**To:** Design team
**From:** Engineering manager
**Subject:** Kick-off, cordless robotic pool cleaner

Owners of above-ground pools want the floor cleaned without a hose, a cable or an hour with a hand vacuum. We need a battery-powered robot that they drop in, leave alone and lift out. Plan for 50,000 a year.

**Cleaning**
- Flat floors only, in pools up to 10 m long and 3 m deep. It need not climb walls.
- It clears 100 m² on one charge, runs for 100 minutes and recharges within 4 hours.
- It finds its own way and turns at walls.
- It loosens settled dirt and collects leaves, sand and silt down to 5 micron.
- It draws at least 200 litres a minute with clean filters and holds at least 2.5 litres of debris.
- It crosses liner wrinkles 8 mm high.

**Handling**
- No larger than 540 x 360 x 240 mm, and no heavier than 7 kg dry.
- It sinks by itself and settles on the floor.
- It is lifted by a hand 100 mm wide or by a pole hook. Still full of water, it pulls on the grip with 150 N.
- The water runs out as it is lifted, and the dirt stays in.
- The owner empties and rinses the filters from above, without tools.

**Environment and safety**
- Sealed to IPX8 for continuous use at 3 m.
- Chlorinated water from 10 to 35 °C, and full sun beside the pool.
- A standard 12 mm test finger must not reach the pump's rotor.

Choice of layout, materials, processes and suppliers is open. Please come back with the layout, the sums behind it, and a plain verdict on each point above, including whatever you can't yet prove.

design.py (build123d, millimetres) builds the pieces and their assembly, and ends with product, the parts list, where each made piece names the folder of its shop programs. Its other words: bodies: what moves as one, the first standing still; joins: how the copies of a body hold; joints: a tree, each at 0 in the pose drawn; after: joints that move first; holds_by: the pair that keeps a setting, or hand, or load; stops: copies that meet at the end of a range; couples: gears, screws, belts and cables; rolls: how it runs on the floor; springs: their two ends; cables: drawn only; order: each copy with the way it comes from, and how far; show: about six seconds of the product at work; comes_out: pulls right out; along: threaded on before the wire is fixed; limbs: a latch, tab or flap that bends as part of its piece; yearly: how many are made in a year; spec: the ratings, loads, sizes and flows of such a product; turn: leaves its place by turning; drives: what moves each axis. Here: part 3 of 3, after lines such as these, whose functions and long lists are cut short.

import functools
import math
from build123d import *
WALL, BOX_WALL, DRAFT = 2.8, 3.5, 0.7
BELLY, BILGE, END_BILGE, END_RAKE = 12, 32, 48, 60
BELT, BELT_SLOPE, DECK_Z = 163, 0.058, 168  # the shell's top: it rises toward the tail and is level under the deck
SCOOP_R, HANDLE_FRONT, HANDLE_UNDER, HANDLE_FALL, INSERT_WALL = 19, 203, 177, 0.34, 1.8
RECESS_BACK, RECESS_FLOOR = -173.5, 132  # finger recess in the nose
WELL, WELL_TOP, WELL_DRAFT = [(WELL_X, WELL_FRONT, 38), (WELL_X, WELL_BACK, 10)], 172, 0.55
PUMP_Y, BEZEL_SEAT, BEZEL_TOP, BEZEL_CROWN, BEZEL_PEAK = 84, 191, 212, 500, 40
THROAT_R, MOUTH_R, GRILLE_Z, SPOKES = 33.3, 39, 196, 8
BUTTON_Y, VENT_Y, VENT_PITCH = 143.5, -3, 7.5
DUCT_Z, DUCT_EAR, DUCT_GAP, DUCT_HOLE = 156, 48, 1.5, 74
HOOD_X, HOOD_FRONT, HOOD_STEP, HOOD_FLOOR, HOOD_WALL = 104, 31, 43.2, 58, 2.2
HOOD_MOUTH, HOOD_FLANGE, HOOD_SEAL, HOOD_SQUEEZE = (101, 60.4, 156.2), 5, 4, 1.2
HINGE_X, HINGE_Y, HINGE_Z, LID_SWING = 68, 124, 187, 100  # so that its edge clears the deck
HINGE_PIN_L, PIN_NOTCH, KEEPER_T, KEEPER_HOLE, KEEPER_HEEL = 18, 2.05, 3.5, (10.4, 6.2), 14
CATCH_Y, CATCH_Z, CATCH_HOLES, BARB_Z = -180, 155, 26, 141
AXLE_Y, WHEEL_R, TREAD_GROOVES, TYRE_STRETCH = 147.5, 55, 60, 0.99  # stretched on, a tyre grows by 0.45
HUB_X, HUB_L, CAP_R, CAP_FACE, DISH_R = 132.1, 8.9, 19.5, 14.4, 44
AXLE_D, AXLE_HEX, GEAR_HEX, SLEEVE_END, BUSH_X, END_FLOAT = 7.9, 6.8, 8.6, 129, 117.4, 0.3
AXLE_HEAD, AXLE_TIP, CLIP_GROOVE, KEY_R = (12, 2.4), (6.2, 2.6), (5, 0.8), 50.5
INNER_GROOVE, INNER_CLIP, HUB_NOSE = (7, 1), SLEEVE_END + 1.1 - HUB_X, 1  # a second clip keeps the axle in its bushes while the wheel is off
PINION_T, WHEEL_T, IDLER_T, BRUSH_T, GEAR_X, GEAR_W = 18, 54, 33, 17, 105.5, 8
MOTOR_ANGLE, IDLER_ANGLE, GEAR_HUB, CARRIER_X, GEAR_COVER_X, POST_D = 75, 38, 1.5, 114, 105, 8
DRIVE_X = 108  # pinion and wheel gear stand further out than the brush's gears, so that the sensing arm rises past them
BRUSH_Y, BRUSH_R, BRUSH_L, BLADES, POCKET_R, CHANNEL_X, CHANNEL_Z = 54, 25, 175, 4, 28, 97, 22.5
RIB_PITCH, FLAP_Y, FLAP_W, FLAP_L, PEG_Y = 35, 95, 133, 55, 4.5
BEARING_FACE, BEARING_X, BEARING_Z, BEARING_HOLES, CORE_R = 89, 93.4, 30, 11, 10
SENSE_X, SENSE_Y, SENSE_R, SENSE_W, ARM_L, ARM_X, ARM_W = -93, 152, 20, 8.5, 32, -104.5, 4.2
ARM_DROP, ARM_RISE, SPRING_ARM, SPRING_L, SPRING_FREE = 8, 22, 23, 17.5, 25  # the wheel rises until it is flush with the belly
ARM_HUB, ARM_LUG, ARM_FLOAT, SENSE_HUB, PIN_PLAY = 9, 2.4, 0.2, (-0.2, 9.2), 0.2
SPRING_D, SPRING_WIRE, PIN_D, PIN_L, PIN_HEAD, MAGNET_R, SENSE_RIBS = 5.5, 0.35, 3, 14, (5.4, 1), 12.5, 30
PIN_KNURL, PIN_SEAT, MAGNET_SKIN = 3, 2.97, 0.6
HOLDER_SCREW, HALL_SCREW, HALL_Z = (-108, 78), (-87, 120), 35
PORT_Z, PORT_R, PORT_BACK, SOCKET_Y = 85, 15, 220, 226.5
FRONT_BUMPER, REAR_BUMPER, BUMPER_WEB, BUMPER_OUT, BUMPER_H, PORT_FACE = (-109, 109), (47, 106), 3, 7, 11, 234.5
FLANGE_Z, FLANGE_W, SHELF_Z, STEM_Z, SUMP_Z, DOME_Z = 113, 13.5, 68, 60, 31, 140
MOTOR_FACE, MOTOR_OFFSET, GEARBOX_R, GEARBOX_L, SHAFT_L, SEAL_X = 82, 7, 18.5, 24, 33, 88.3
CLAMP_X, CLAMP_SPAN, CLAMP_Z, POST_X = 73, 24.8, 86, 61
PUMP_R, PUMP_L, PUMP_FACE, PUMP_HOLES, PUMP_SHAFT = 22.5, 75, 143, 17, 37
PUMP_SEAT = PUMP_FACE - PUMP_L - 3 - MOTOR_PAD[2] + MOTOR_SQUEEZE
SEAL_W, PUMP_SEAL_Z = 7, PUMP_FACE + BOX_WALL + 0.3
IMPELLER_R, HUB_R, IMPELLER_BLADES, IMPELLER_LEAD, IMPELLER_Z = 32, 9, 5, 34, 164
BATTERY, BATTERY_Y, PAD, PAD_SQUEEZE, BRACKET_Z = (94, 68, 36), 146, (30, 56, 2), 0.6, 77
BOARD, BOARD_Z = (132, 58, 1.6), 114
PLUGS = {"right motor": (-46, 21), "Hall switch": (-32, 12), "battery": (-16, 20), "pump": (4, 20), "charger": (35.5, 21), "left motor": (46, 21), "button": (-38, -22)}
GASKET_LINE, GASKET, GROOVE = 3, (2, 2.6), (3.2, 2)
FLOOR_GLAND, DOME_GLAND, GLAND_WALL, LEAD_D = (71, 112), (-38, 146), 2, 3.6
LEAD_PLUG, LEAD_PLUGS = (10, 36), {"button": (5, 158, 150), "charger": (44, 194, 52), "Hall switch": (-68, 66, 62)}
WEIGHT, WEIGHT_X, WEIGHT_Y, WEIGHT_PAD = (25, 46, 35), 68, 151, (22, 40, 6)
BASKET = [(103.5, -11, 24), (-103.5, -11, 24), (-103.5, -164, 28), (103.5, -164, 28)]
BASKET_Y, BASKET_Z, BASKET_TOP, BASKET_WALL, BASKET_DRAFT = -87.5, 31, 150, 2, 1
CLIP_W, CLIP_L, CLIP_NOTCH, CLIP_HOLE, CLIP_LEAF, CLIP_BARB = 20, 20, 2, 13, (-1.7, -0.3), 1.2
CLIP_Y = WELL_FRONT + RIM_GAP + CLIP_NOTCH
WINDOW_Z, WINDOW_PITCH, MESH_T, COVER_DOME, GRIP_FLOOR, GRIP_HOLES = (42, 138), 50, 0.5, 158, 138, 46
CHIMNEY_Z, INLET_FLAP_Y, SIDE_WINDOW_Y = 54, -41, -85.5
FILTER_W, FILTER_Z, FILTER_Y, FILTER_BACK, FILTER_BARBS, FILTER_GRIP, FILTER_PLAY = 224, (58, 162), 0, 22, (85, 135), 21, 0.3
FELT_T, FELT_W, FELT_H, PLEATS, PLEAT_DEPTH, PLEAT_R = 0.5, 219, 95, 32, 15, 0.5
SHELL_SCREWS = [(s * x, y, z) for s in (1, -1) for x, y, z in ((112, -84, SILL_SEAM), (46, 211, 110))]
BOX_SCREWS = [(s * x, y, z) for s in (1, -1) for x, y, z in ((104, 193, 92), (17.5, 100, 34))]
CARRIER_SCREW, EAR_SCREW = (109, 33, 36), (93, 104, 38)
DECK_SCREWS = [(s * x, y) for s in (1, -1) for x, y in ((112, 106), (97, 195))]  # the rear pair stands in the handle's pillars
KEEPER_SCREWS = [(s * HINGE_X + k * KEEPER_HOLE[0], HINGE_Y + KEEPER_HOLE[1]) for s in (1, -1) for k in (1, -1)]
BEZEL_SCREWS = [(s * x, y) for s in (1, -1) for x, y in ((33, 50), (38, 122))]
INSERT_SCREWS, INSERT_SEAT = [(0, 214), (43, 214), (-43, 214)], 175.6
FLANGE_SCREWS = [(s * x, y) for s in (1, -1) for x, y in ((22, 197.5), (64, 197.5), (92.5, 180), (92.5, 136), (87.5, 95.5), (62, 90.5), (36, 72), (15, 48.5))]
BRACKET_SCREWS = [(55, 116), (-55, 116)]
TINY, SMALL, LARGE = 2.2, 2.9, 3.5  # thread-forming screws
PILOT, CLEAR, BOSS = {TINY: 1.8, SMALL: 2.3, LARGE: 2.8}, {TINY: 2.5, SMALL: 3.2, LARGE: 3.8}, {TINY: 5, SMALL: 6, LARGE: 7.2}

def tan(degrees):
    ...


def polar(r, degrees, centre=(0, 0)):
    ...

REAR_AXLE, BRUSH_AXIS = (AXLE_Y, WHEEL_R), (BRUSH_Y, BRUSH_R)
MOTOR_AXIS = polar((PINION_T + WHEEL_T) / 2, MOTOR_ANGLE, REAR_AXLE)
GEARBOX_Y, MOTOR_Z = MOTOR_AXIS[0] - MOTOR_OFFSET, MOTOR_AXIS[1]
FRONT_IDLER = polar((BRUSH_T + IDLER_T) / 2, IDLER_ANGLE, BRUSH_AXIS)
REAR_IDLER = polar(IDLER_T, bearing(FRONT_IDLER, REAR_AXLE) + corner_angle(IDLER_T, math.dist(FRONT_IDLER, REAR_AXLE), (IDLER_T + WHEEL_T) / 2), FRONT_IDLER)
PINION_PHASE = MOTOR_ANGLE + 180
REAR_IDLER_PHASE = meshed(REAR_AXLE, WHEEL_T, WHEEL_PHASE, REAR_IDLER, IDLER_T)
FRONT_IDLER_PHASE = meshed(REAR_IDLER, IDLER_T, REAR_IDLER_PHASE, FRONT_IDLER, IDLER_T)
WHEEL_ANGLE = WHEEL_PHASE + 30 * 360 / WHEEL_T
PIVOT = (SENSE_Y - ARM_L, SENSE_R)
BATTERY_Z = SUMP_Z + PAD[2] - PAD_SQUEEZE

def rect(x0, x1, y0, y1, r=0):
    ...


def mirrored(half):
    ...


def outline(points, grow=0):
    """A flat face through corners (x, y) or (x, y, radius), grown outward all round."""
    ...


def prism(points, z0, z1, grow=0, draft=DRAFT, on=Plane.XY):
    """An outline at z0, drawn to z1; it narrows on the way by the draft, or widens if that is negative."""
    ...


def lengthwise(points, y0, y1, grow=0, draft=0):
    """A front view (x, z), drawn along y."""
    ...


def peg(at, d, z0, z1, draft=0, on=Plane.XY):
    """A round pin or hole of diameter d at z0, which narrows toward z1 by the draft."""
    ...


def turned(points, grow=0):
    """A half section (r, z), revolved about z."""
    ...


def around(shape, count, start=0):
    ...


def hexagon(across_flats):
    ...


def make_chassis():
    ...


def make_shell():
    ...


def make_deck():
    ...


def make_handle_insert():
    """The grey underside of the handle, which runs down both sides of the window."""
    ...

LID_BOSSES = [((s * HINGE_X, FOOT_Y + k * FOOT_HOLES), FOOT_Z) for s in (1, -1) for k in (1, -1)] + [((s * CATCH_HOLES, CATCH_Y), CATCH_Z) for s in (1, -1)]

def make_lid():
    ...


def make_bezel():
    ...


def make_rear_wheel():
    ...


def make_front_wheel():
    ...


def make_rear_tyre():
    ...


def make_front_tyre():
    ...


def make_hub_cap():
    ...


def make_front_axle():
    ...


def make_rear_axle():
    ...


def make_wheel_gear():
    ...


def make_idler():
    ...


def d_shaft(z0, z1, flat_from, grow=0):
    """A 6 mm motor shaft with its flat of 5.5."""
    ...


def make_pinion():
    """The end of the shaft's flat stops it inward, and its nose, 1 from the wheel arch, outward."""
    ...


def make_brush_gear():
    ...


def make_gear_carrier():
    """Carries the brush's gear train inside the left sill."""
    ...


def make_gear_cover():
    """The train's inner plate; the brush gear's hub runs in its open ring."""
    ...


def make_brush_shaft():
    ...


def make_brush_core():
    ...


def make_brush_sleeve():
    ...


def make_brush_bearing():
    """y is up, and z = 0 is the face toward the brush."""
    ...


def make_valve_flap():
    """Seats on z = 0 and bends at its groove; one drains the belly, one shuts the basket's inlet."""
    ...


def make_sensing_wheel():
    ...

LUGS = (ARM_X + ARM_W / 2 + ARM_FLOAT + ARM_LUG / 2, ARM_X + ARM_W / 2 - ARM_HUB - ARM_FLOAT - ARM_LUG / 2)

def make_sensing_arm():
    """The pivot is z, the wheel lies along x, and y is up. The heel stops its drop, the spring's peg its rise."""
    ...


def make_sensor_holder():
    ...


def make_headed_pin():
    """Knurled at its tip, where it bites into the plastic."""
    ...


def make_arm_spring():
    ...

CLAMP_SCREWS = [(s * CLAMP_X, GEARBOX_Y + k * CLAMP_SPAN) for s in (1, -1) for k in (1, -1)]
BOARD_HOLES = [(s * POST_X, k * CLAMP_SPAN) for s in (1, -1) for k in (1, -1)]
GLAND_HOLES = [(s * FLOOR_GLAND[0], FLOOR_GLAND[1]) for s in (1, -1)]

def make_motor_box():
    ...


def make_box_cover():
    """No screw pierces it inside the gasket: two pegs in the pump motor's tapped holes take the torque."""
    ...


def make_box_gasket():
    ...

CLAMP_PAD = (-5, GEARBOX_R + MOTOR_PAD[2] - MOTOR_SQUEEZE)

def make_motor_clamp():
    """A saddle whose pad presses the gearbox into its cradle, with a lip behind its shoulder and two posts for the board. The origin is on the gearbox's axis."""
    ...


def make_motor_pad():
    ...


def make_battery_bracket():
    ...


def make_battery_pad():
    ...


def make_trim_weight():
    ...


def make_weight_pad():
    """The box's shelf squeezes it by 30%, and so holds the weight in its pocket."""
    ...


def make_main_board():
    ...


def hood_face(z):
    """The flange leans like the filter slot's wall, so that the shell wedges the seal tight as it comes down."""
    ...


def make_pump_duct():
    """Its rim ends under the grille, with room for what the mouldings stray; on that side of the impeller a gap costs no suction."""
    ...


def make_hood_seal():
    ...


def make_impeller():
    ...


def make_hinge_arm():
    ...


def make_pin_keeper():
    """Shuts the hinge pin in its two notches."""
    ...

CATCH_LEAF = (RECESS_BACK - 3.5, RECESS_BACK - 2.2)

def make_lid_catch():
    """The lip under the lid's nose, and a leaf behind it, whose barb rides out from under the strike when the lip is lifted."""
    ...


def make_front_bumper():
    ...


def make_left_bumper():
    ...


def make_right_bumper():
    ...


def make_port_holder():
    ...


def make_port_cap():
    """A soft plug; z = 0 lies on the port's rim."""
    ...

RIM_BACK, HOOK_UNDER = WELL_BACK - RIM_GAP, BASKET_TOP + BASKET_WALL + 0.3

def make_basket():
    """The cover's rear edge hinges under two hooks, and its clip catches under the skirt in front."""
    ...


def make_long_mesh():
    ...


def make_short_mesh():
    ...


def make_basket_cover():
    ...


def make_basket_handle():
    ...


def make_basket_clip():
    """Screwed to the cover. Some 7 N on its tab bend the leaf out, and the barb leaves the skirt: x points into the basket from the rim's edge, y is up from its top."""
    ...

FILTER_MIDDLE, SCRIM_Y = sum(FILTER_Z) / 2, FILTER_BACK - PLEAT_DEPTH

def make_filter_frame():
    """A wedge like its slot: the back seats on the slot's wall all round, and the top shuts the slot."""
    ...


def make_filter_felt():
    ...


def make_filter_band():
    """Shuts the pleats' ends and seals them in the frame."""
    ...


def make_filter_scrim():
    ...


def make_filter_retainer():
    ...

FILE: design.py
# Bought parts

def pan_screw(d, length, head_d, head_h, point):
    """A pan head with a cross recess; the origin is under the head."""
    tip = [(0.1 * d, -length), (d / 2, 0.8 * d - length)] if point else [(0.38 * d, -length), (d / 2, 0.12 * d - length)]
    with BuildPart() as screw:
        add(turned([(0, -length), *tip, (d / 2, 0), (head_d / 2, 0), (head_d / 2, 0.55 * head_h), (0.32 * head_d, head_h), (0, head_h)]))
        add(around(lengthwise([(-0.5 * d, head_h), (0.5 * d, head_h), (0.15 * d, 0.4 * head_h), (-0.15 * d, 0.4 * head_h)], -0.11 * d, 0.11 * d), 4)[:2], mode=Mode.SUBTRACT)
    return screw.part


def revolved(section):
    with BuildPart() as piece:
        with BuildSketch(Plane.XZ):
            add(outline(section))
        revolve(axis=Axis.Z)
    return piece.part


def hexagon_nut(bore, flats, high):
    with BuildPart() as nut:
        with BuildSketch():
            Polygon(*hexagon(flats), align=None)
            Circle(bore / 2, mode=Mode.SUBTRACT)
        extrude(amount=high)
    return nut.part


def make_countersunk_screw():
    return revolved([(0, -12), (0.2, -12), (1.5, -9), (1.5, -1.5), (3, 0), (0, 0)])


def make_bush():
    """z = 0 is the flange's seat."""
    return revolved([(4.02, -4.5), (4.7, -4.5), (5.01, -4), (5.01, 0), (7.5, 0), (7.5, 1), (4.02, 1)])


def e_clip(groove, outside, mouth, thick):
    with BuildPart() as clip:
        with BuildSketch():
            Circle(outside / 2)
            Circle(groove / 2, mode=Mode.SUBTRACT)
            Polygon(*((y, x) for x, y in mirrored([(mouth / 2, 0), (mouth / 2, 2), (mouth / 2 + 0.8, 7)])), align=None, mode=Mode.SUBTRACT)
        extrude(amount=thick)
    return clip.part


def make_axle_clip():
    """DIN 6799 5."""
    return e_clip(CLIP_GROOVE[0], 11, 4.1, 0.7)


def make_inner_clip():
    """DIN 6799 7."""
    return e_clip(INNER_GROOVE[0], 14, 5.84, 0.9)


def make_hinge_pin():
    return revolved([(0, 0), (1.6, 0), (2, 0.4), (2, HINGE_PIN_L - 0.4), (1.6, HINGE_PIN_L), (0, HINGE_PIN_L)])


def make_magnet():
    return revolved([(0, 0), (2.85, 0), (3, 0.2), (3, 2.8), (2.85, 3), (0, 3)])


def make_shaft_seal():
    """6 x 16 x 7, packed with grease; its open side, toward +z, faces the water. The fast pump shaft has two, and the inner one runs in clean grease."""
    return revolved([(7.65, 0), (8, 0.7), (8, 6.3), (7.65, 7), (6.6, 7), (6.6, 2), (5.1, 2), (4.75, 3), (5.8, 4.2), (5.5, 6.2), (4.6, 6.65), (2.85, 5.1), (2.85, 4.7), (4.4, 2), (2.95, 0.6), (2.95, 0.3), (4.5, 0.6), (4.5, 0)])


def make_lead_plug():
    """A mated pair; it passes the socket's hole and nut."""
    (d, long), bore = LEAD_PLUG, LEAD_D / 2
    half = [(bore, long / 2), (3, long / 2), (4, long / 2 - 6), (4, 5), (d / 2, 5)]
    return revolved([*half, *((r, -z) for r, z in half[::-1])])


def make_gland():
    with BuildPart() as gland:
        add(turned([(LEAD_D / 2, -7), (6, -7), (6, 6.5), (8.4, 6.5), (8.4, 21, 4), (LEAD_D / 2, 21)]))
        add(hexagon_nut(12, 15, 5))
    return gland.part


def make_gland_nut():
    return hexagon_nut(12, 18, 5)


MOTOR_BACK, MOTOR_TAGS = -GEARBOX_L - 30.8, 12


def make_drive_motor():
    """z = 0 is the gearbox's face, and the output lies on the axis; the can stands off toward -x."""
    middle = (-MOTOR_OFFSET, 0)
    with BuildPart() as motor:
        add([peg(middle, 2 * GEARBOX_R, 0, -GEARBOX_L), peg(middle, 34.5, -GEARBOX_L, MOTOR_BACK), peg(middle, 10, MOTOR_BACK, MOTOR_BACK - 2.5), peg((0, 0), 12, 0, 6)])
        add([prism(rect(-MOTOR_OFFSET - 1.4, -MOTOR_OFFSET + 1.4, s * MOTOR_TAGS - 0.25, s * MOTOR_TAGS + 0.25), MOTOR_BACK, MOTOR_BACK - 4, draft=0) for s in (1, -1)])
        add(peg((0, 0), 6.04, -8, 6), mode=Mode.SUBTRACT)
    return motor.part


def motor_shaft(length, flat, tapped=0):
    with BuildPart() as shaft:
        add(d_shaft(-7.9, length, length - flat))
        add(turned([(2.4, length), (3.1, length - 1.5), (4, length - 1.5), (4, length)]), mode=Mode.SUBTRACT)
        if tapped:
            add(peg((0, 0), 3, length, length - tapped), mode=Mode.SUBTRACT)
    return shaft.part


def make_drive_shaft():
    """Ordered in stainless steel and 12 longer than stock, to pass the seal."""
    return motor_shaft(SHAFT_L, SHAFT_L + MOTOR_FACE - DRIVE_X + 5)


def make_pump_motor():
    with BuildPart() as motor:
        add(turned([(0, -PUMP_L - 3), (7, -PUMP_L - 3), (7, -PUMP_L), (PUMP_R, -PUMP_L, 1), (PUMP_R, 0, 1), (6.5, 0), (6.5, 3), (3.02, 3), (3.02, -8), (0, -8)]))
        add([prism(rect(s * MOTOR_TAGS - 0.25, s * MOTOR_TAGS + 0.25, 10, 14.8), -PUMP_L, -PUMP_L - 5, draft=0) for s in (1, -1)])
        add([peg((s * PUMP_HOLES, 0), 4, 0, -8) for s in (1, -1)], mode=Mode.SUBTRACT)
    return motor.part


def make_pump_shaft():
    return motor_shaft(PUMP_SHAFT, PUMP_SHAFT + PUMP_FACE - IMPELLER_Z, 9)


def make_battery():
    """Nine 18650 cells, five under four, and their protection board, in a shrunk sleeve."""
    with BuildPart() as pack:
        with BuildSketch(Plane.XZ):
            with Locations((0, BATTERY[2] / 2)):
                RectangleRounded(BATTERY[0], BATTERY[2], 9)
        extrude(amount=BATTERY[1] / 2, both=True)
    return pack.part


def make_desiccant():
    with BuildPart() as sachet:
        Box(24, 36, 6, align=(Align.CENTER, Align.CENTER, Align.MIN))
        fillet(sachet.edges(), 2)
    return sachet.part


def make_hall_switch():
    """The origin is under its screw hole."""
    with BuildPart() as switch:
        add(prism(rect(-4, 4, -5, 35, 1), 0, 5, draft=0))
        add(peg((0, 0), CLEAR[SMALL], 0, 5), mode=Mode.SUBTRACT)
    return switch.part


def make_button_barrel():
    return revolved([(0, -24), (9.5, -24), (9.5, -12), (11, -12), (11, 0), (12.5, 0), (12.5, 0.9), (10.8, 2.2), (8.6, 2.2), (8.6, -4), (0, -4)])


def make_button():
    return revolved([(0, -2), (8.5, -2), (8.5, 2.3, 0.5), (0, 2.6)])


def make_button_nut():
    return hexagon_nut(22, 25, 3)


def make_socket():
    """For a barrel plug of 5.5 x 2.5; z = 0 is the flange's seat."""
    return revolved([(0, -17), (4.5, -17), (4.5, -12), (6, -12), (6, 0), (6.9, 0), (6.9, 2), (2.85, 2), (2.85, -8), (1.25, -8), (1.25, 0, 1), (0, 0)])


def make_socket_nut():
    return hexagon_nut(12, 14, 3)


# Placing

def on_side(side, x, centre, angle=0):
    """On the left (1) or right (-1) side, with z pointing outward and x at that angle from the rear toward the top."""
    return Plane((side * x, *centre), x_dir=(0, *polar(1, angle)), z_dir=(side, 0, 0)).location


def from_above(at, z):
    return Location((*at[:2], z))


def from_below(at, z):
    return Location((*at[:2], z), (180, 0, 0))


def facing(origin, x_dir, z_dir):
    return Plane(origin, x_dir=x_dir, z_dir=z_dir).location


def on_basket_wall(middle, inward):
    """The middle of a mesh panel, on the inside of a leaning wall."""
    z, inward = sum(WINDOW_Z) / 2, Vector(*inward)
    return facing(Vector(*middle, z) + inward * (BASKET_WALL + (BASKET_TOP - z) * tan(BASKET_DRAFT)), (inward.Y, -inward.X, 0), inward + Vector(0, 0, tan(BASKET_DRAFT)))


def copies(name, count):
    return [f"{name}-{k}" for k in range(1, count + 1)]


def lead(d, colour, *points):
    """A lead through points on the frame."""
    way = lambda k: (Vector(points[min(k + 1, len(points) - 1)]) - Vector(points[k])).normalized() + (Vector(points[k]) - Vector(points[k - 1])).normalized() if 0 < k < len(points) - 1 else Vector(points[k or 1]) - Vector(points[max(k - 1, 0)])
    return {"d": d, "finish": f"{colour} rubber", "through": [["frame", list(p), list(way(k).normalized())] for k, p in enumerate(points)]}

def to_plug(name, dx=0):
    """Up behind the board, over its edge and down into a plug."""
    x, y, behind, top = PLUGS[name][0] + dx, GEARBOX_Y + PLUGS[name][1], 184, BOARD_Z + BOARD[2]
    return [(x, behind, top - 3), (x, behind, top + 9), (x, (behind + y) / 2, top + 9 + (behind - y) / 2), (x, y, top + 9), (x, y, top)]


def through_plug(name, way):
    x, y, z = LEAD_PLUGS[name]
    return [(x + way * run, y, z) for run in (-LEAD_PLUG[1] / 2 - 2, -LEAD_PLUG[1] / 2, LEAD_PLUG[1] / 2, LEAD_PLUG[1] / 2 + 2)]


SIDES = (1, -1)
BUTTON_PLUG = (PLUGS["button"][0], GEARBOX_Y + PLUGS["button"][1])
HUBS = [(s, centre, angle) for centre, angle in ((REAR_AXLE, WHEEL_ANGLE), ((-AXLE_Y, WHEEL_R), 270)) for s in SIDES]
BUTTON_TILT = math.degrees(math.asin((BUTTON_Y - BEZEL_PEAK) / BEZEL_CROWN))
BUTTON_PLACE = Location((0, BEZEL_PEAK, BEZEL_TOP - BEZEL_CROWN), (-BUTTON_TILT, 0, 0)) * Location((0, 0, BEZEL_CROWN))
SOCKET_PLACE = facing((0, SOCKET_Y, PORT_Z), (1, 0, 0), (0, 1, 0))
BASKET_ENDS = (BASKET[2][1], BASKET[0][1])
SPRING_Y, HOOD_MIDDLE = PIVOT[0] - SPRING_ARM, sum(HOOD_MOUTH[1:]) / 2

if __name__ == "__main__":
    tiny, small, longer, large = pan_screw(TINY, 6.5, 4.2, 1.8, True), *(pan_screw(SMALL, length, 5.5, 2.4, True) for length in (9.5, 13)), pan_screw(LARGE, 13, 6.6, 2.9, True)
    front_axle, rear_axle, bush, axle_clip, hub_cap = make_front_axle(), make_rear_axle(), make_bush(), make_axle_clip(), make_hub_cap()
    rear_wheel, rear_tyre, front_wheel, front_tyre = make_rear_wheel(), make_rear_tyre(), make_front_wheel(), make_front_tyre()
    wheel_gear, pinion, idler, brush_bearing, headed_pin, flap = make_wheel_gear(), make_pinion(), make_idler(), make_brush_bearing(), make_headed_pin(), make_valve_flap()
    drive_motor, drive_shaft, clamp, seal, gland, gland_nut, battery_pad = make_drive_motor(), make_drive_shaft(), make_motor_clamp(), make_shaft_seal(), make_gland(), make_gland_nut(), make_battery_pad()
    hinge_arm, hinge_pin, keeper, long_mesh, short_mesh = make_hinge_arm(), make_hinge_pin(), make_pin_keeper(), make_long_mesh(), make_short_mesh()
    weight, weight_pad, motor_pad, inner_clip, filter_band, lead_plug = make_trim_weight(), make_weight_pad(), make_motor_pad(), make_inner_clip(), make_filter_band(), make_lead_plug()
    assembly = Compound(children=[
        Location() * make_chassis(),  # Chassis-1
        Location() * make_shell(),  # Shell-1
        Location() * make_deck(),  # Deck-1
        Location() * make_handle_insert(),  # Handle insert-1
        Location() * make_bezel(),  # Bezel-1
        Location() * make_lid(),  # Lid-1
        Location() * make_lid_catch(),  # Lid catch-1
        *[Location((s * HINGE_X, HINGE_Y, HINGE_Z)) * hinge_arm for s in SIDES],  # Hinge arm
        *[on_side(s, HINGE_X - HINGE_PIN_L / 2, (HINGE_Y, HINGE_Z)) * hinge_pin for s in SIDES],  # Hinge pin
        *[Location((s * HINGE_X, HINGE_Y, HINGE_Z)) * keeper for s in SIDES],  # Pin keeper
        BUTTON_PLACE * make_button_barrel(),  # Button barrel-1
        BUTTON_PLACE * make_button(),  # Button-1
        BUTTON_PLACE * Location((0, 0, -WALL - 3.21)) * make_button_nut(),  # Button nut-1
        Location() * make_front_bumper(),  # Front bumper-1
        Location() * make_left_bumper(),  # Left bumper-1
        Location() * make_right_bumper(),  # Right bumper-1
        Location() * make_port_holder(),  # Port holder-1
        SOCKET_PLACE * make_socket(),  # Charging socket-1
        SOCKET_PLACE * Location((0, 0, -WALL - 3)) * make_socket_nut(),  # Socket nut-1
        SOCKET_PLACE * Location((0, 0, PORT_FACE - SOCKET_Y)) * make_port_cap(),  # Port cap-1
        *[on_side(s, SLEEVE_END, centre) * bush for s, centre, _ in HUBS],  # Outer bush
        *[on_side(-s, -BUSH_X, centre) * bush for s, centre, _ in HUBS],  # Inner bush
        *[on_side(s, HUB_X, *place) * rear_axle for s, *place in HUBS[:2]],  # Rear axle
        *[on_side(s, HUB_X, *place) * front_axle for s, *place in HUBS[2:]],  # Front axle
        *[on_side(s, HUB_X, *place) * rear_wheel for s, *place in HUBS[:2]],  # Rear wheel
        *[on_side(s, HUB_X, *place) * rear_tyre for s, *place in HUBS[:2]],  # Rear tyre
        *[on_side(s, HUB_X, *place) * front_wheel for s, *place in HUBS[2:]],  # Front wheel
        *[on_side(s, HUB_X, *place) * front_tyre for s, *place in HUBS[2:]],  # Front tyre
        *[on_side(s, HUB_X + HUB_L + 0.1, centre, 270) * axle_clip for s, centre, _ in HUBS],  # Axle clip
        *[on_side(s, HUB_X + INNER_CLIP, centre, 90) * inner_clip for s, centre, _ in HUBS],  # Inner clip
        *[on_side(s, HUB_X, *place) * hub_cap for s, *place in HUBS],  # Hub cap
        *[on_side(s, DRIVE_X, *place) * wheel_gear for s, *place in HUBS[:2]],  # Wheel gear
        *[on_side(s, DRIVE_X, MOTOR_AXIS, PINION_PHASE) * pinion for s in SIDES],  # Pinion
        *[on_side(1, GEAR_X, *place) * idler for place in ((REAR_IDLER, REAR_IDLER_PHASE), (FRONT_IDLER, FRONT_IDLER_PHASE))],  # Idler
        on_side(1, GEAR_X, BRUSH_AXIS) * make_brush_gear(),  # Brush gear-1
        Location() * make_gear_carrier(),  # Gear carrier-1
        Location() * make_gear_cover(),  # Gear cover-1
        on_side(1, 0, BRUSH_AXIS, 90) * make_brush_shaft(),  # Brush shaft-1
        on_side(1, 0, BRUSH_AXIS, 90) * make_brush_core(),  # Brush core-1
        on_side(1, 0, BRUSH_AXIS, 45) * make_brush_sleeve(),  # Brush sleeve-1
        *[on_side(s, BEARING_FACE, BRUSH_AXIS, 90 - 90 * s) * brush_bearing for s in SIDES],  # Brush bearing
        Location((0, FLAP_Y, CHANNEL_Z)) * flap,  # Valve flap-1
        from_below((0, INLET_FLAP_Y), CHIMNEY_Z) * flap,  # Valve flap-2
        Location() * make_sensor_holder(),  # Sensor holder-1
        on_side(1, ARM_X, PIVOT) * make_sensing_arm(),  # Sensing arm-1
        on_side(-1, -SENSE_X, (SENSE_Y, SENSE_R), 90) * make_sensing_wheel(),  # Sensing wheel-1
        on_side(-1, MAGNET_SKIN - SENSE_X, (SENSE_Y, SENSE_R + MAGNET_R)) * make_magnet(),  # Magnet-1
        on_side(-1, ARM_LUG / 2 - LUGS[1], PIVOT) * headed_pin,  # Headed pin-1
        on_side(1, SENSE_X - SENSE_HUB[0] + ARM_FLOAT, (SENSE_Y, SENSE_R)) * headed_pin,  # Headed pin-2
        Location((ARM_X, SPRING_Y, BELLY)) * make_arm_spring(),  # Arm spring-1
        from_above(HALL_SCREW, HALL_Z) * make_hall_switch(),  # Hall switch-1
        Location() * make_motor_box(),  # Motor box-1
        Location((0, 0, FLANGE_Z - GROOVE[1])) * make_box_gasket(),  # Box gasket-1
        Location() * make_box_cover(),  # Box cover-1
        *[on_side(s, MOTOR_FACE, MOTOR_AXIS) * drive_motor for s in SIDES],  # Drive motor
        *[on_side(s, MOTOR_FACE, MOTOR_AXIS, PINION_PHASE) * drive_shaft for s in SIDES],  # Drive shaft
        *[Location((s * CLAMP_X, GEARBOX_Y, MOTOR_Z), (0, 0, 90 - 90 * s)) * clamp for s in SIDES],  # Motor clamp
        *[on_side(s, SEAL_X, MOTOR_AXIS) * seal for s in SIDES],  # Shaft seal
        *[Location((0, PUMP_Y, PUMP_SEAL_Z + k * SEAL_W)) * seal for k in (0, 1)],  # Shaft seal
        *[from_below((s * (CLAMP_X + CLAMP_PAD[0]), GEARBOX_Y), MOTOR_Z + CLAMP_PAD[1]) * motor_pad for s in SIDES],  # Motor pad
        Location((0, PUMP_Y, PUMP_SEAT)) * motor_pad,  # Motor pad-3
        Location((0, PUMP_Y, PUMP_FACE)) * make_pump_motor(),  # Pump motor-1
        Location((0, PUMP_Y, PUMP_FACE)) * make_pump_shaft(),  # Pump shaft-1
        Location((0, PUMP_Y, IMPELLER_Z)) * make_impeller(),  # Impeller-1
        Location() * make_pump_duct(),  # Pump duct-1
        facing((0, hood_face(HOOD_MIDDLE), HOOD_MIDDLE), (1, 0, 0), (0, -1, tan(WELL_DRAFT))) * make_hood_seal(),  # Hood seal-1
        Location((0, BATTERY_Y, BATTERY_Z)) * make_battery(),  # Battery-1
        *[Location((0, BATTERY_Y, z)) * battery_pad for z in (SUMP_Z, BATTERY_Z + BATTERY[2])],  # Battery pad
        Location() * make_battery_bracket(),  # Battery bracket-1
        Location((0, BATTERY_Y, BRACKET_Z + WALL)) * make_desiccant(),  # Desiccant-1
        Location((0, GEARBOX_Y, BOARD_Z)) * make_main_board(),  # Main board-1
        *[from_below(at, SHELF_Z - GLAND_WALL) * gland for at in GLAND_HOLES],  # Gland
        from_above(DOME_GLAND, DOME_Z + GLAND_WALL) * gland,  # Gland-3
        *[from_above(at, SHELF_Z) * gland_nut for at in GLAND_HOLES],  # Gland nut
        from_below(DOME_GLAND, DOME_Z) * gland_nut,  # Gland nut-3
        *[on_side(1, x, centre) * lead_plug for x, *centre in LEAD_PLUGS.values()],  # Lead plug
        *[Location((s * WEIGHT_X, WEIGHT_Y, CHANNEL_Z + WALL + WEIGHT[2] / 2), (90, 0, 0)) * weight for s in SIDES],  # Trim weight
        *[Location((s * WEIGHT_X, WEIGHT_Y, CHANNEL_Z + WALL + WEIGHT[2])) * weight_pad for s in SIDES],  # Weight pad
        Location() * make_basket(),  # Basket-1
        *[on_basket_wall((0, y), (0, s)) * long_mesh for y, s in zip(BASKET_ENDS, SIDES)],  # Long mesh
        *[on_basket_wall((s * BASKET[0][0], SIDE_WINDOW_Y), (-s, 0)) * short_mesh for s in SIDES],  # Short mesh
        Location() * make_basket_cover(),  # Basket cover-1
        Location((0, BASKET_Y, 0)) * make_basket_handle(),  # Basket handle-1
        facing((0, CLIP_Y, BASKET_TOP), (0, 1, 0), (1, 0, 0)) * make_basket_clip(),  # Basket clip-1
        Location() * make_filter_frame(),  # Filter frame-1
        Location((0, SCRIM_Y, FILTER_MIDDLE)) * make_filter_felt(),  # Filter felt-1
        *[facing((0, SCRIM_Y + PLEAT_DEPTH / 2, FILTER_MIDDLE + s * FELT_H / 2), (1, 0, 0), (0, 0, s)) * filter_band for s in SIDES],  # Filter band
        facing((0, SCRIM_Y, FILTER_MIDDLE), (1, 0, 0), (0, -1, 0)) * make_filter_scrim(),  # Filter scrim-1
        Location() * make_filter_retainer(),  # Filter retainer-1
        *[from_below(at, at[2] - WALL) * large for at in SHELL_SCREWS],  # Shell screw
        *[from_below(at, at[2] - WALL) * large for at in (*BOX_SCREWS, CARRIER_SCREW)],  # Belly screw
        *[from_below(at, DECK_Z - WALL) * large for at in DECK_SCREWS],  # Deck screw
        *[from_below((s * GRIP_HOLES, BASKET_Y), GRIP_FLOOR - BASKET_WALL) * large for s in SIDES],  # Handle screw
        *[from_below(at, BEZEL_SEAT - WALL) * small for at in BEZEL_SCREWS],  # Bezel screw
        *[from_below(at, INSERT_SEAT) * tiny for at in INSERT_SCREWS],  # Insert screw
        *[from_below(at, z - WALL) * small for at, z in LID_BOSSES],  # Lid screw
        *[from_below(at, HINGE_Z - PIN_NOTCH - KEEPER_T) * small for at in KEEPER_SCREWS],  # Keeper screw
        *[on_side(-1, WALL - GEAR_COVER_X, at) * small for at in (FRONT_IDLER, REAR_IDLER)],  # Post screw
        from_above(EAR_SCREW, EAR_SCREW[2] + WALL) * small,  # Ear screw-1
        from_above(HALL_SCREW, HALL_Z + 5) * longer,  # Hall screw-1
        from_below(HOLDER_SCREW, BELLY - WALL + 0.05) * make_countersunk_screw(),  # Holder screw-1
        *[from_below((s * BEARING_X, BRUSH_Y + k * BEARING_HOLES), BEARING_Z - WALL) * small for s in SIDES for k in SIDES],  # Bearing screw
        *[from_above(at, FLANGE_Z + BOX_WALL) * longer for at in FLANGE_SCREWS],  # Flange screw
        *[from_above(at, CLAMP_Z + WALL) * small for at in CLAMP_SCREWS],  # Clamp screw
        *[from_above(at, BRACKET_Z + WALL) * small for at in BRACKET_SCREWS],  # Bracket screw
        *[from_above((x, GEARBOX_Y + y), BOARD_Z + BOARD[2]) * small for x, y in BOARD_HOLES],  # Board screw
        *[from_above((s * DUCT_EAR, PUMP_Y), DUCT_Z + HOOD_WALL) * small for s in SIDES],  # Duct screw
        from_below((0, CLIP_Y + CLIP_HOLE), BASKET_TOP) * tiny,  # Clip screw-1
        Location((0, PUMP_Y, PUMP_FACE + PUMP_SHAFT + 2)) * pan_screw(3, 8, 5.6, 2.4, False),  # Impeller screw-1
    ])


# The product

WHITE, TEAL, DARK, BLACK, GREY, NATURAL = "#f1f1f3 plastic", "#25c4cc plastic", "#303035 plastic", "#1f1f22 plastic", "#77777c plastic", "#e9e6dc plastic"
UP, DOWN, LEFT, RIGHT, AHEAD, BEHIND = [0, 0, 1], [0, 0, -1], [1, 0, 0], [-1, 0, 0], [0, -1, 0], [0, 1, 0]
MADE = {
    ("ASA", WHITE): ["Shell", "Deck"], ("ASA", DARK): ["Chassis", "Port holder", "Sensor holder"], ("ASA", GREY): ["Handle insert"], ("ASA", TEAL): ["Bezel", "Hub cap"], ("ASA", BLACK): ["Rear wheel", "Front wheel"],
    ("PC", "#2b2a2c plastic"): ["Lid"], ("TPU", "#25c4cc rubber"): ["Rear tyre"], ("TPU", "#232326 rubber"): ["Front tyre"], ("TPE", "#6b6b70 rubber"): ["Front bumper", "Left bumper", "Right bumper"],
    ("acetal (POM)", NATURAL): ["Wheel gear", "Pinion", "Idler", "Brush gear", "Brush bearing"], ("acetal (POM)", GREY): ["Lid catch"], ("acetal (POM)", BLACK): ["Sensing arm"], ("PBT-GF30", BLACK): ["Hinge arm", "Pin keeper"], ("acetal (POM)", TEAL): ["Sensing wheel", "Basket clip"],
    ("ABS", BLACK): ["Gear carrier", "Gear cover", "Brush core", "Motor clamp", "Battery bracket", "Pump duct"], ("ABS", WHITE): ["Basket cover", "Filter retainer"], ("ABS", TEAL): ["Basket handle", "Filter frame"],
    ("PC-ABS", "#4a4a50 plastic"): ["Motor box", "Box cover"], ("PP-GF30", BLACK): ["Impeller"], ("PP", WHITE): ["Basket"],
    ("silicone", "#2e2e32 rubber"): ["Brush sleeve", "Valve flap"], ("silicone", "#55555a rubber"): ["Port cap"], ("silicone", "#c8452e rubber"): ["Box gasket"],
    ("stainless steel 316", "stainless steel"): ["Rear axle", "Front axle", "Brush shaft", "Headed pin", "Trim weight"], ("stainless steel 304", "stainless steel"): ["Arm spring"],
    ("fabric", "#dcdcdc fabric"): ["Long mesh", "Short mesh"], ("fabric", "#d4d4d2 fabric"): ["Filter scrim"], ("rubber EPDM", "black rubber"): ["Motor pad"], ("felt", "#d4d4d2 felt"): ["Filter felt"], ("foam", "black foam"): ["Battery pad", "Weight pad", "Hood seal", "Filter band"], ("FR4", "green plastic"): ["Main board"],  # the mesh is woven polypropylene, welded to the basket
}
SCREWS = {
    "TAPPING 3.5x13": ["Shell", "Belly", "Deck", "Handle"], "TAPPING 2.9x13": ["Flange", "Hall"], "TAPPING 2.2x6.5": ["Insert", "Clip"], "ISO7045 M3x8": ["Impeller"],  # the machine screw comes with a locking patch
    "TAPPING 2.9x9.5": ["Bezel", "Lid", "Keeper", "Post", "Ear", "Bearing", "Clamp", "Bracket", "Board", "Duct"],
}
DRIVE_MOTOR = "gear motor 37 mm, 12 V, 100 rpm, 0.35 N m, stall 2 A, shaft 6 x 33"
PUMP_MOTOR = "brushed DC motor 45 x 75, 12 V, 30 W, 3100 rpm, 0.1 N m, two ball bearings"
PUSH_BUTTON = "push button 22 mm, momentary, ring lit, IP68, 24 V 1 A, lamps 5 V, with potted lead"


def bought(name, material, finish, grams, *threads):
    return {"bought": name, "material": material, "finish": finish, "grams": grams, "threads": [{"male": male, "d": d, "pitch": pitch, "from": start, "to": end} for male, d, pitch, start, end in threads]}


def put(names, way, travel):
    return {"put": names if isinstance(names, list) else [names], "from": way, "travel": travel}


def pair(name, way, travel, first=1):
    """The left and the right copy, each from its own side (1) or from the middle (-1)."""
    return [put(f"{name}-{first + k}", [s * way, 0, 0], travel) for k, s in enumerate(SIDES)]


def group(name, first, *steps):
    return {"group": name, "steps": [{"put": [first]}, *steps]}


def hinge(name, at, axis=LEFT, on="frame", **more):
    return {"name": name, "type": "hinge", "on": on, "moves": name, "at": list(at), "axis": axis, **more}


WHEELS = ["left rear wheel", "right rear wheel", "left front wheel", "right front wheel"]
WHEEL_SETS = [(f"{end} wheel-{k}", f"{end} tyre-{k}", f"{end} axle-{k}") for end in ("Rear", "Front") for k in (1, 2)]
BUTTON_AXIS = [0, *polar(1, 90 - BUTTON_TILT)]
TAG_X, CATCH_BEND, LIFT = MOTOR_FACE + MOTOR_BACK - 4, 7, 150

product = {
    "name": "Cordless robotic pool cleaner",
    "yearly": 50000,
    "pieces": {
        **{name: {"folder": name.lower().replace(" ", "_"), "material": material, "finish": finish} for (material, finish), names in MADE.items() for name in names},
        **{f"{use} screw": {"bought": name, "material": "stainless steel 316", "finish": "stainless steel"} for name, uses in SCREWS.items() for use in uses},
        "Holder screw": bought("countersunk thread-forming screw 3 x 12, A4", "stainless steel 316", "stainless steel", 0.6, (True, 3, -1.3, [0, 0, -1.5], [0, 0, -12])),
        "Hinge pin": {"bought": "ISO2338 4x18", "material": "stainless steel 316", "finish": "stainless steel"},
        "Axle clip": {"bought": "DIN6799 5", "material": "stainless steel 316", "finish": "stainless steel"},
        "Inner clip": {"bought": "DIN6799 7", "material": "stainless steel 316", "finish": "stainless steel"},
        "Magnet": bought("hard ferrite disc magnet 6 x 3, Y30", "ferrite", "dark grey", 0.4),
        **{name: bought("flanged plain bush 8 x 10 x 5.5, flange 15, plastic", "acetal (POM)", GREY, 0.4) for name in ("Outer bush", "Inner bush")},
        "Shaft seal": bought("rotary shaft seal 6 x 16 x 7, two lips, stainless spring, 1 bar, FKM", "rubber FKM", "black rubber", 2.7),
        "Lead plug": bought("in-line cable connector M8, keyed, IP68, 24 V 3 A, moulded on its lead", "PA6", BLACK, 5),
        "Gland": bought("cable gland M12 x 1.5, cable 2 to 5 mm, nylon, IP68, with sealing ring", "PA6", BLACK, 3.9, (True, 12, 1.5, [0, 0, 0], [0, 0, -7])),
        "Gland nut": bought("locknut M12 x 1.5, nylon", "PA6", BLACK, 1, (False, 12, 1.5, [0, 0, 0], [0, 0, 5])),
        "Drive motor": bought(DRIVE_MOTOR, "steel", "zinc steel", 158),
        "Drive shaft": bought(DRIVE_MOTOR, "stainless steel 316", "stainless steel", 9),
        "Pump motor": bought(PUMP_MOTOR, "steel", "zinc steel", 420, *((False, 4, 0.7, [s * PUMP_HOLES, 0, 0], [s * PUMP_HOLES, 0, -8]) for s in SIDES)),
        "Pump shaft": bought(PUMP_MOTOR, "stainless steel 316", "stainless steel", 10, (False, 3, 0.5, [0, 0, PUMP_SHAFT], [0, 0, PUMP_SHAFT - 9])),
        "Battery": bought("lithium-ion battery pack 3S3P 18650, 10.8 V, 7.8 Ah, with protection board and thermistor", "PVC", "#2f62b5 plastic", 450),
        "Desiccant": bought("silica gel sachet 5 g, self-adhesive", "card", "white paper", 5),
        "Hall switch": bought("Hall switch, potted, IP68, 5 V 1 mA, 3 mT, with lead", "PA6", BLACK, 5),
        "Button barrel": bought(PUSH_BUTTON, "stainless steel 316", "stainless steel", 22, (True, 22, 1, [0, 0, 0], [0, 0, -12])),
        "Button": bought(PUSH_BUTTON, "PC", TEAL, 2),
        "Button nut": bought("panel nut M22 x 1", "stainless steel 316", "stainless steel", 4, (False, 22, 1, [0, 0, 0], [0, 0, 3])),
        "Charging socket": bought("DC barrel socket 5.5 x 2.5, panel M12, IP68, 24 V 5 A, with potted lead", "PA6", BLACK, 5, (True, 12, 1, [0, 0, 0], [0, 0, -12])),
        "Socket nut": bought("panel nut M12 x 1", "stainless steel 316", "stainless steel", 1.4, (False, 12, 1, [0, 0, 0], [0, 0, 3])),
    },
    "bodies": {
        "frame": ["Chassis-1"],
        **{name: [*WHEEL_SETS[k], f"Axle clip-{k + 1}", f"Inner clip-{k + 1}", f"Hub cap-{k + 1}", *copies("Wheel gear", 2)[k:k + 1]] for k, name in enumerate(WHEELS)},
        "left motor": ["Drive shaft-1", "Pinion-1"], "right motor": ["Drive shaft-2", "Pinion-2"], "rear idler": ["Idler-1"], "front idler": ["Idler-2"],
        "brush": ["Brush shaft-1", "Brush core-1", "Brush sleeve-1", "Brush gear-1"],
        "impeller": ["Pump shaft-1", "Impeller-1", "Impeller screw-1"],
        "sensing arm": ["Sensing arm-1", "Headed pin-2"], "sensing wheel": ["Sensing wheel-1", "Magnet-1"],
        "lid": ["Lid-1", "Lid catch-1", *copies("Hinge arm", 2), *copies("Lid screw", 6)],
        "button": ["Button-1"], "port cap": ["Port cap-1"],
        "basket": ["Basket-1", "Basket cover-1", "Basket handle-1", "Valve flap-2", "Basket clip-1", "Clip screw-1", *(c for name in ("Long mesh", "Short mesh", "Handle screw") for c in copies(name, 2))],
        "fine filter": ["Filter frame-1", "Filter felt-1", "Filter scrim-1", "Filter retainer-1", *copies("Filter band", 2)],
    },
    "joins": [
        *([c, "Chassis-1", "press"] for c in copies("Outer bush", 4) + copies("Inner bush", 4)),
        *(join for k, (rim, band, shaft) in enumerate(WHEEL_SETS, 1) for join in ([band, rim, "press"], [f"Hub cap-{k}", rim, "snap"], [f"Axle clip-{k}", shaft, "snap"], [f"Inner clip-{k}", shaft, "snap"])),
        *(join for k in (1, 2) for join in ([f"Pinion-{k}", f"Drive shaft-{k}", "press"], [f"Shaft seal-{k}", "Motor box-1", "press"], [f"Battery pad-{k}", "Battery-1", "glue"], [f"Weight pad-{k}", f"Trim weight-{k}", "glue"],
                                            [f"Long mesh-{k}", "Basket-1", "weld"], [f"Short mesh-{k}", "Basket-1", "weld"], [f"Shaft seal-{k + 2}", "Box cover-1", "press"], [f"Motor pad-{k}", f"Motor clamp-{k}", "glue"], [f"Filter band-{k}", "Filter felt-1", "glue"])),
        ["Basket clip-1", "Basket-1", "snap"], ["Motor pad-3", "Motor box-1", "glue"], ["Hood seal-1", "Pump duct-1", "glue"], ["Brush sleeve-1", "Brush core-1", "press"], ["Sensing wheel-1", "Magnet-1", "overmould"], ["Headed pin-1", "Sensor holder-1", "press"], ["Headed pin-2", "Sensing arm-1", "press"],
        ["Valve flap-1", "Chassis-1", "snap"], ["Valve flap-2", "Basket-1", "snap"], ["Filter retainer-1", "Filter frame-1", "snap"], ["Desiccant-1", "Battery bracket-1", "glue"],
    ],
    "joints": [
        *(hinge(name, (s * HUB_X, *centre)) for name, (s, centre, _) in zip(WHEELS, HUBS)),
        hinge("left motor", (DRIVE_X, *MOTOR_AXIS)), hinge("right motor", (-DRIVE_X, *MOTOR_AXIS)),
        hinge("rear idler", (GEAR_X, *REAR_IDLER)), hinge("front idler", (GEAR_X, *FRONT_IDLER)), hinge("brush", (0, *BRUSH_AXIS)),
        hinge("impeller", (0, PUMP_Y, IMPELLER_Z), UP),
        hinge("sensing arm", (ARM_X, *PIVOT), range=[-ARM_DROP, ARM_RISE], lifted=True), hinge("sensing wheel", (SENSE_X, SENSE_Y, SENSE_R), on="sensing arm"),
        hinge("lid", (0, HINGE_Y, HINGE_Z), RIGHT, range=[0, LID_SWING], after={"catch": CATCH_BEND}, holds_by="hand"),
        {"name": "button", "type": "slide", "on": "frame", "moves": "button", "at": list(BUTTON_PLACE.position), "axis": BUTTON_AXIS, "range": [-2, 0]},
        {"name": "port cap", "type": "slide", "on": "frame", "moves": "port cap", "at": [0, PORT_FACE, PORT_Z], "axis": BEHIND, "range": [0, 20], "comes_out": True, "holds_by": ["Port cap-1", "Port holder-1"]},
        *({"name": name, "type": "slide", "on": "frame", "moves": name, "at": [0, y, BASKET_TOP], "axis": UP, "range": [0, LIFT], "after": {"catch": CATCH_BEND, "lid": LID_SWING}, "comes_out": True, "holds_by": "hand"} for name, y in (("basket", BASKET_Y), ("fine filter", FILTER_Y))),
    ],
    "stops": [
        {"joint": "lid", "at": 0, "between": ["Lid-1", "Shell-1"]}, {"joint": "lid", "at": LID_SWING, "between": ["Hinge arm-1", "Deck-1"]},
        *({"joint": "sensing arm", "at": at, "between": ["Sensing arm-1", "Sensor holder-1"]} for at in (-ARM_DROP, ARM_RISE)),
        {"joint": "port cap", "at": 0, "between": ["Port cap-1", "Port holder-1"]}, {"joint": "basket", "at": 0, "between": ["Basket-1", "Chassis-1"]}, {"joint": "fine filter", "at": 0, "between": ["Filter frame-1", "Chassis-1"]},
    ],
    "couples": [
        {"follows": "left motor", "drive": WHEELS[0], "ratio": -WHEEL_T / PINION_T, "between": ["Pinion-1", "Wheel gear-1"]},
        {"follows": "right motor", "drive": WHEELS[1], "ratio": -WHEEL_T / PINION_T, "between": ["Pinion-2", "Wheel gear-2"]},
        {"follows": "rear idler", "drive": WHEELS[0], "ratio": -WHEEL_T / IDLER_T, "between": ["Idler-1", "Wheel gear-1"]},
        {"follows": "front idler", "drive": "rear idler", "ratio": -1, "between": ["Idler-2", "Idler-1"]},
        {"follows": "brush", "drive": "front idler", "ratio": -IDLER_T / BRUSH_T, "between": ["Brush gear-1", "Idler-2"]},
    ],
    "drives": [
        *({"joint": WHEELS[k - 1], "by": [f"Drive motor-{k}", f"Drive shaft-{k}"], "rated": 0.9, "peak": 1.6, "speed": 180} for k in (1, 2)),
        {"joint": "impeller", "by": ["Pump motor-1", "Pump shaft-1"], "rated": 0.1, "peak": 0.2, "speed": 16800},
    ],
    "rolls": {"along": AHEAD, "wheels": [*([name, band] for name, (_, band, _) in zip(WHEELS, WHEEL_SETS)), ["sensing wheel", "Sensing wheel-1"]]},
    "limbs": [
        {"name": "catch", "of": "Lid catch-1", "box": [[-11, CATCH_Y - 4.5, BARB_Z - 6], [11, RECESS_BACK, CATCH_Z - WALL - 0.1]], "at": [0, sum(CATCH_LEAF) / 2, CATCH_Z - WALL], "axis": RIGHT, "range": [0, CATCH_BEND]},
        *({"name": name, "of": f"Valve flap-{k}", "box": [[-FLAP_W, 10.5, -8], [FLAP_W, FLAP_L + 1, 1]], "at": root, "axis": RIGHT, "range": [0, swing]}
          for name, k, root, swing in (("drain flap", 1, [0, FLAP_Y + 10.5, CHANNEL_Z - 0.5], 18), ("inlet flap", 2, [0, INLET_FLAP_Y - 10.5, CHIMNEY_Z + 0.5], 40))),
    ],
    "springs": [{"copy": "Arm spring-1", "from": ["frame", [ARM_X, SPRING_Y, BELLY]], "to": ["sensing arm", [ARM_X, SPRING_Y, BELLY + SPRING_L]]}],

    # Battery rail, 10.8 V (12.6 V charged): 4.5 A at work, 10 A at most, through the board's 10 A fuse. The 5 V rail, 0.1 A, and the gyro's 3.3 V come from it through a latch and two regulators.
    # Button or charger close the latch, and the microcontroller holds it and lets it go: switched off, the robot draws some 30 microamperes.
    # Pump motor, 3.3 A: low-side transistor with flywheel diode and a shunt that limits it, by its red and black pair. Each drive motor, 0.4 A: an H-bridge, by its pair, which limits it to 1 A and so spares the gears.
    # Button and its light, Hall switch: the microcontroller, each by a round lead through a gland; the button stops all drives. The gyro holds the heading and measures the turns.
    # Charger, 12.6 V 2.6 A with constant current and voltage: socket, round lead and a two-way switch. The microcontroller shuts it only on the right voltage and from 0 to 45 C,
    # opens it when the pack is full, which keeps the wet socket dead, and locks the drives meanwhile.
    # Each round lead comes with its gland threaded on, and its board plug passes the hole and the nut. Outside it ends in a sealed in-line plug.
    # The button's lead has a loop under the cover and one over it, and the Hall switch's a loop under the box, so that each is plugged in the open.
    "cables": [
        *(lead(d, colour, (PLUGS["battery"][0] - 6 + dx, 176, BATTERY_Z + BATTERY[2]), (PLUGS["battery"][0] - 6 + dx, 176, 76), (PLUGS["battery"][0] + dx, 184, 100), *to_plug("battery", dx)) for d, colour, dx in ((2, "red", -3.96), (1.2, "white", 0), (2, "black", 3.96))),
        *(lead(2, colour, (s * MOTOR_TAGS, PUMP_Y + 14.8, 65), (s * MOTOR_TAGS, PUMP_Y + 17, 65), (s * MOTOR_TAGS, 107.5, 72), (s * MOTOR_TAGS, 107.5, 83), (4 + 3 * s, 124, 94), (4 + 2 * s, 172, 96), *to_plug("pump", 1.98 * s)) for colour, s in (("red", -1), ("black", 1))),
        *(lead(1.4, colour, (s * TAG_X, GEARBOX_Y, MOTOR_Z + k * MOTOR_TAGS), (s * (TAG_X - 0.5), GEARBOX_Y, MOTOR_Z + k * MOTOR_TAGS), (s * 18, GEARBOX_Y + 5, MOTOR_Z + k * MOTOR_TAGS), (s * 19, 166, MOTOR_Z + k * 6), (s * 32, 178, MOTOR_Z + k * 3), (s * 46 - 1.25 * k, 184, 104), *to_plug(name, -1.25 * k))
          for name, s in (("left motor", 1), ("right motor", -1)) for colour, k in (("red", 1), ("black", -1))),
        lead(LEAD_D, "black", (9.5, 140, 181), (30, 140, 180), (48, 148, 164), (40, 157, 151), *through_plug("button", -1), (-48, 160, 149), (-66, 154, 162), (-54, 147, 179), (*DOME_GLAND, 168), (*DOME_GLAND, DOME_Z + 22), (*DOME_GLAND, DOME_Z - 5),
             (-26, 143, 122), (10, 134, 122), (44, 130, 123), (58, 142, 129), (44, 154, 135), (10, 146, 135), (-25, 131, 135), (*BUTTON_PLUG, 124), (*BUTTON_PLUG, BOARD_Z + BOARD[2])),
        lead(LEAD_D, "black", (0, SOCKET_Y - 17, PORT_Z), (0, SOCKET_Y - 19, PORT_Z), (1, 196, 74), (7, 194, 59), *through_plug("charger", 1), (78, 188, 47), (89, 170, 38), (90, 136, 31), (82, 120, 31), (*GLAND_HOLES[0], 43), (*GLAND_HOLES[0], 48), (*GLAND_HOLES[0], 74), (*GLAND_HOLES[0], 80),
             (58, 113, 93), (26, 118, 102), (13, 140, 105), (15, 168, 103), (28, 181, 104), *to_plug("charger")),
        lead(LEAD_D, "black", (HALL_SCREW[0], HALL_SCREW[1] - 5, HALL_Z + 2.5), (HALL_SCREW[0], 105, 39), (-94, 90, 48), (-99, 76, 58), *through_plug("Hall switch", 1), (-37, 76, 57), (-43, 87, 47), (-58, 88, 37), (-70, 99, 31), (*GLAND_HOLES[1], 42), (*GLAND_HOLES[1], 48), (*GLAND_HOLES[1], 74), (*GLAND_HOLES[1], 80),
             (-58, 113, 93), (-26, 118, 102), (-13, 140, 105), (-15, 166, 107), (-28, 179, 105), *to_plug("Hall switch")),
    ],
    "order": [
        {"put": ["Chassis-1"]},
        *(step for first in (1, 3) for step in (*pair("Outer bush", 1, 10, first), *pair("Inner bush", -1, 10, first))),
        group("train", "Gear carrier-1", *(put(name, RIGHT, 20) for name in ("Brush gear-1", "Idler-2", "Idler-1", "Gear cover-1", copies("Post screw", 2)))),
        put("@train", UP, 110), put("Ear screw-1", UP, 15), put("Belly screw-5", DOWN, 40),
        *({"put": [f"Wheel gear-{k}"], "path": [[-11.5 * s, 0, 0], [0, 0, 100]]} for k, s in zip((1, 2), SIDES)),
        *pair("Rear axle", -1, 45), *pair("Front axle", -1, 32), put(copies("Inner clip", 4), DOWN, 55),
        put("Hall switch-1", UP, 90), put("Hall screw-1", UP, 18), put(copies("Trim weight", 2), UP, 90), put(copies("Weight pad", 2), UP, 60),
        group("cover", "Box cover-1", put("Shaft seal-3", UP, 18), put("Shaft seal-4", UP, 12), put("Gland-3", UP, 15), put("Gland nut-3", DOWN, 35)),
        *(group(f"clamp {k}", f"Motor clamp-{k}", put(f"Motor pad-{k}", DOWN, 30)) for k in (1, 2)), group("duct", "Pump duct-1", put("Hood seal-1", AHEAD, 10)),
        group("box", "Motor box-1", *pair("Shaft seal", 1, 12), put(copies("Gland", 2), DOWN, 15), put(copies("Gland nut", 2), UP, 50), put("Battery pad-1", UP, 90), put("Battery-1", UP, 90), put("Battery pad-2", UP, 50),
              *({"put": [f"Drive motor-{k}", f"Drive shaft-{k}"], "path": [[-(SHAFT_L + 2) * s, 0, 0], [0, 0, 50]]} for k, s in zip((1, 2), SIDES)),
              put("@clamp 1", UP, 35), put("@clamp 2", UP, 35), put(copies("Clamp screw", 4), UP, 30), put("Battery bracket-1", UP, 50), put(copies("Bracket screw", 2), UP, 40), put("Desiccant-1", UP, 40),
              put("Motor pad-3", UP, 60), put(["Pump motor-1", "Pump shaft-1"], UP, 55), put("Main board-1", UP, 10), put(copies("Board screw", 4), UP, 12), put("Box gasket-1", UP, 10), put("@cover", UP, 72), put(copies("Flange screw", len(FLANGE_SCREWS)), UP, 18),
              *pair("Pinion", 1, 20), put("Impeller-1", UP, 20), put("Impeller screw-1", UP, 12), put("@duct", UP, 130), put(copies("Duct screw", 2), UP, 15), put(["Lead plug-1", "Lead plug-2"], BEHIND, 50), put("Lead plug-3", RIGHT, 50)),
        put("@box", UP, 110), put(copies("Belly screw", 4), DOWN, 90), put("Valve flap-1", DOWN, 20),
        group("brush", "Brush core-1", put("Brush sleeve-1", LEFT, BRUSH_L + 5), put("Brush shaft-1", LEFT, 190), *pair("Brush bearing", 1, 20)),
        put("@brush", DOWN, 50), put(copies("Bearing screw", 4), DOWN, 30),
        group("roller", "Magnet-1", put("Sensing wheel-1", RIGHT, 6)),  # the wheel is injected round the magnet
        group("arm", "Sensing arm-1", put("@roller", LEFT, 10), put("Headed pin-2", LEFT, 18)),
        group("sensor", "Sensor holder-1", put("Arm spring-1", UP, 15), put("@arm", UP, 25), put("Headed pin-1", RIGHT, 17)),
        put("@sensor", DOWN, 40), put("Holder screw-1", DOWN, 15),
        group("basket cover", "Basket cover-1", put("Basket handle-1", UP, 25), put(copies("Handle screw", 2), DOWN, 18), put("Basket clip-1", AHEAD, 25), put("Clip screw-1", DOWN, 12)),
        group("basket", "Basket-1", *({"put": [name], "path": [way, [0, 0, 120]]} for name, way in (("Long mesh-1", [0, 5, 0]), ("Long mesh-2", [0, -5, 0]), ("Short mesh-1", [-5, 0, 0]), ("Short mesh-2", [5, 0, 0]))),
              put("Valve flap-2", UP, 110), {"put": ["@basket cover"], "turn": {"at": [0, RIM_BACK, BASKET_TOP], "axis": RIGHT, "angle": 3}, "path": [[0, -3, 0], [0, 0, 25]]}),
        group("pleats", "Filter felt-1", put("Filter band-1", UP, 10), put("Filter band-2", DOWN, 10)),
        group("fine filter", "Filter frame-1", put("@pleats", AHEAD, 25), put("Filter scrim-1", AHEAD, 12), put("Filter retainer-1", AHEAD, 12)),
        group("port", "Port holder-1", put("Charging socket-1", BEHIND, 30), put("Socket nut-1", AHEAD, 18), put("Port cap-1", BEHIND, 10)),
        put("@port", UP, 20), put("Front bumper-1", UP, 15), put(["Left bumper-1", "Right bumper-1"], UP, 15),
        group("lid", "Lid-1", put(["Hinge arm-1", "Hinge arm-2", "Lid catch-1"], DOWN, 50), put(copies("Lid screw", 6), DOWN, 15)),
        group("bezel", "Bezel-1", put(["Button barrel-1", "Button-1"], BUTTON_AXIS, 30), put("Button nut-1", [-v for v in BUTTON_AXIS], 25)),
        group("deck", "Deck-1", put("@bezel", UP, 35), put(copies("Bezel screw", 4), DOWN, 30), put("Handle insert-1", DOWN, 15), put(copies("Insert screw", 3), DOWN, 15),
              {**put("@lid", AHEAD, 70), "turn": {"at": [0, HINGE_Y, HINGE_Z], "axis": RIGHT, "angle": LID_SWING - 5}}, *pair("Hinge pin", 1, 20), put(copies("Pin keeper", 2), DOWN, 30), put(copies("Keeper screw", 4), DOWN, 15)),
        group("top", "Shell-1", put("@fine filter", UP, LIFT), put("@basket", UP, LIFT), put("@deck", UP, 50), put(copies("Deck screw", 4), DOWN, 20)),  # the filter hangs by its ears, the basket on its guides
        put("@top", UP, 150), put(copies("Shell screw", 4), DOWN, 110),
        *(step for k, ((rim, band, _), (s, *_)) in enumerate(zip(WHEEL_SETS, HUBS), 1) for step in (
            group(WHEELS[k - 1], rim, put(band, [s, 0, 0], 45)), put(f"@{WHEELS[k - 1]}", [s, 0, 0], 40), {"put": [f"Axle clip-{k}"], "path": [[0, 0, 10], [20 * s, 0, 0]]}, put(f"Hub cap-{k}", [s, 0, 0], 25))),
    ],
    "show": [
        {"move": {"button": -2}, "seconds": 0.2}, {"move": {"button": 0}, "seconds": 0.2},
        {"move": {"roll": 345, "impeller": 2160, "inlet flap": 40}, "seconds": 2.2, "steady": True},
        {"move": {"inlet flap": 0, "catch": CATCH_BEND}, "seconds": 0.3}, {"move": {"lid": LID_SWING}, "seconds": 1.2}, {"move": {"basket": LIFT, "fine filter": 100}, "seconds": 1.2},
        {"move": {"basket": 0, "fine filter": 0}, "seconds": 0.8}, {"move": {"lid": 0}, "seconds": 0.8}, {"move": {"catch": 0}, "seconds": 0.2},
    ],
    "spec": {"size": [484, 319, 212], "grams": 6000, "volts": 10.8, "watts": 47, "ip": 68, "run_hours": 1.67,  # rated IPX8, with no figure for dust
             "loads": [{"on": "Deck-1", "newtons": 150, "way": UP, "at": [0, 215, HANDLE_UNDER]}],  # lifted out by the hook, full of water
             "flows": [{"of": "water", "bar": 0.04, "in": [0, -73, BELLY + 4], "out": [0, PUMP_Y + 20, GRILLE_Z - 3], "open": {"inlet flap": 40}, "bore": 5}]},
}
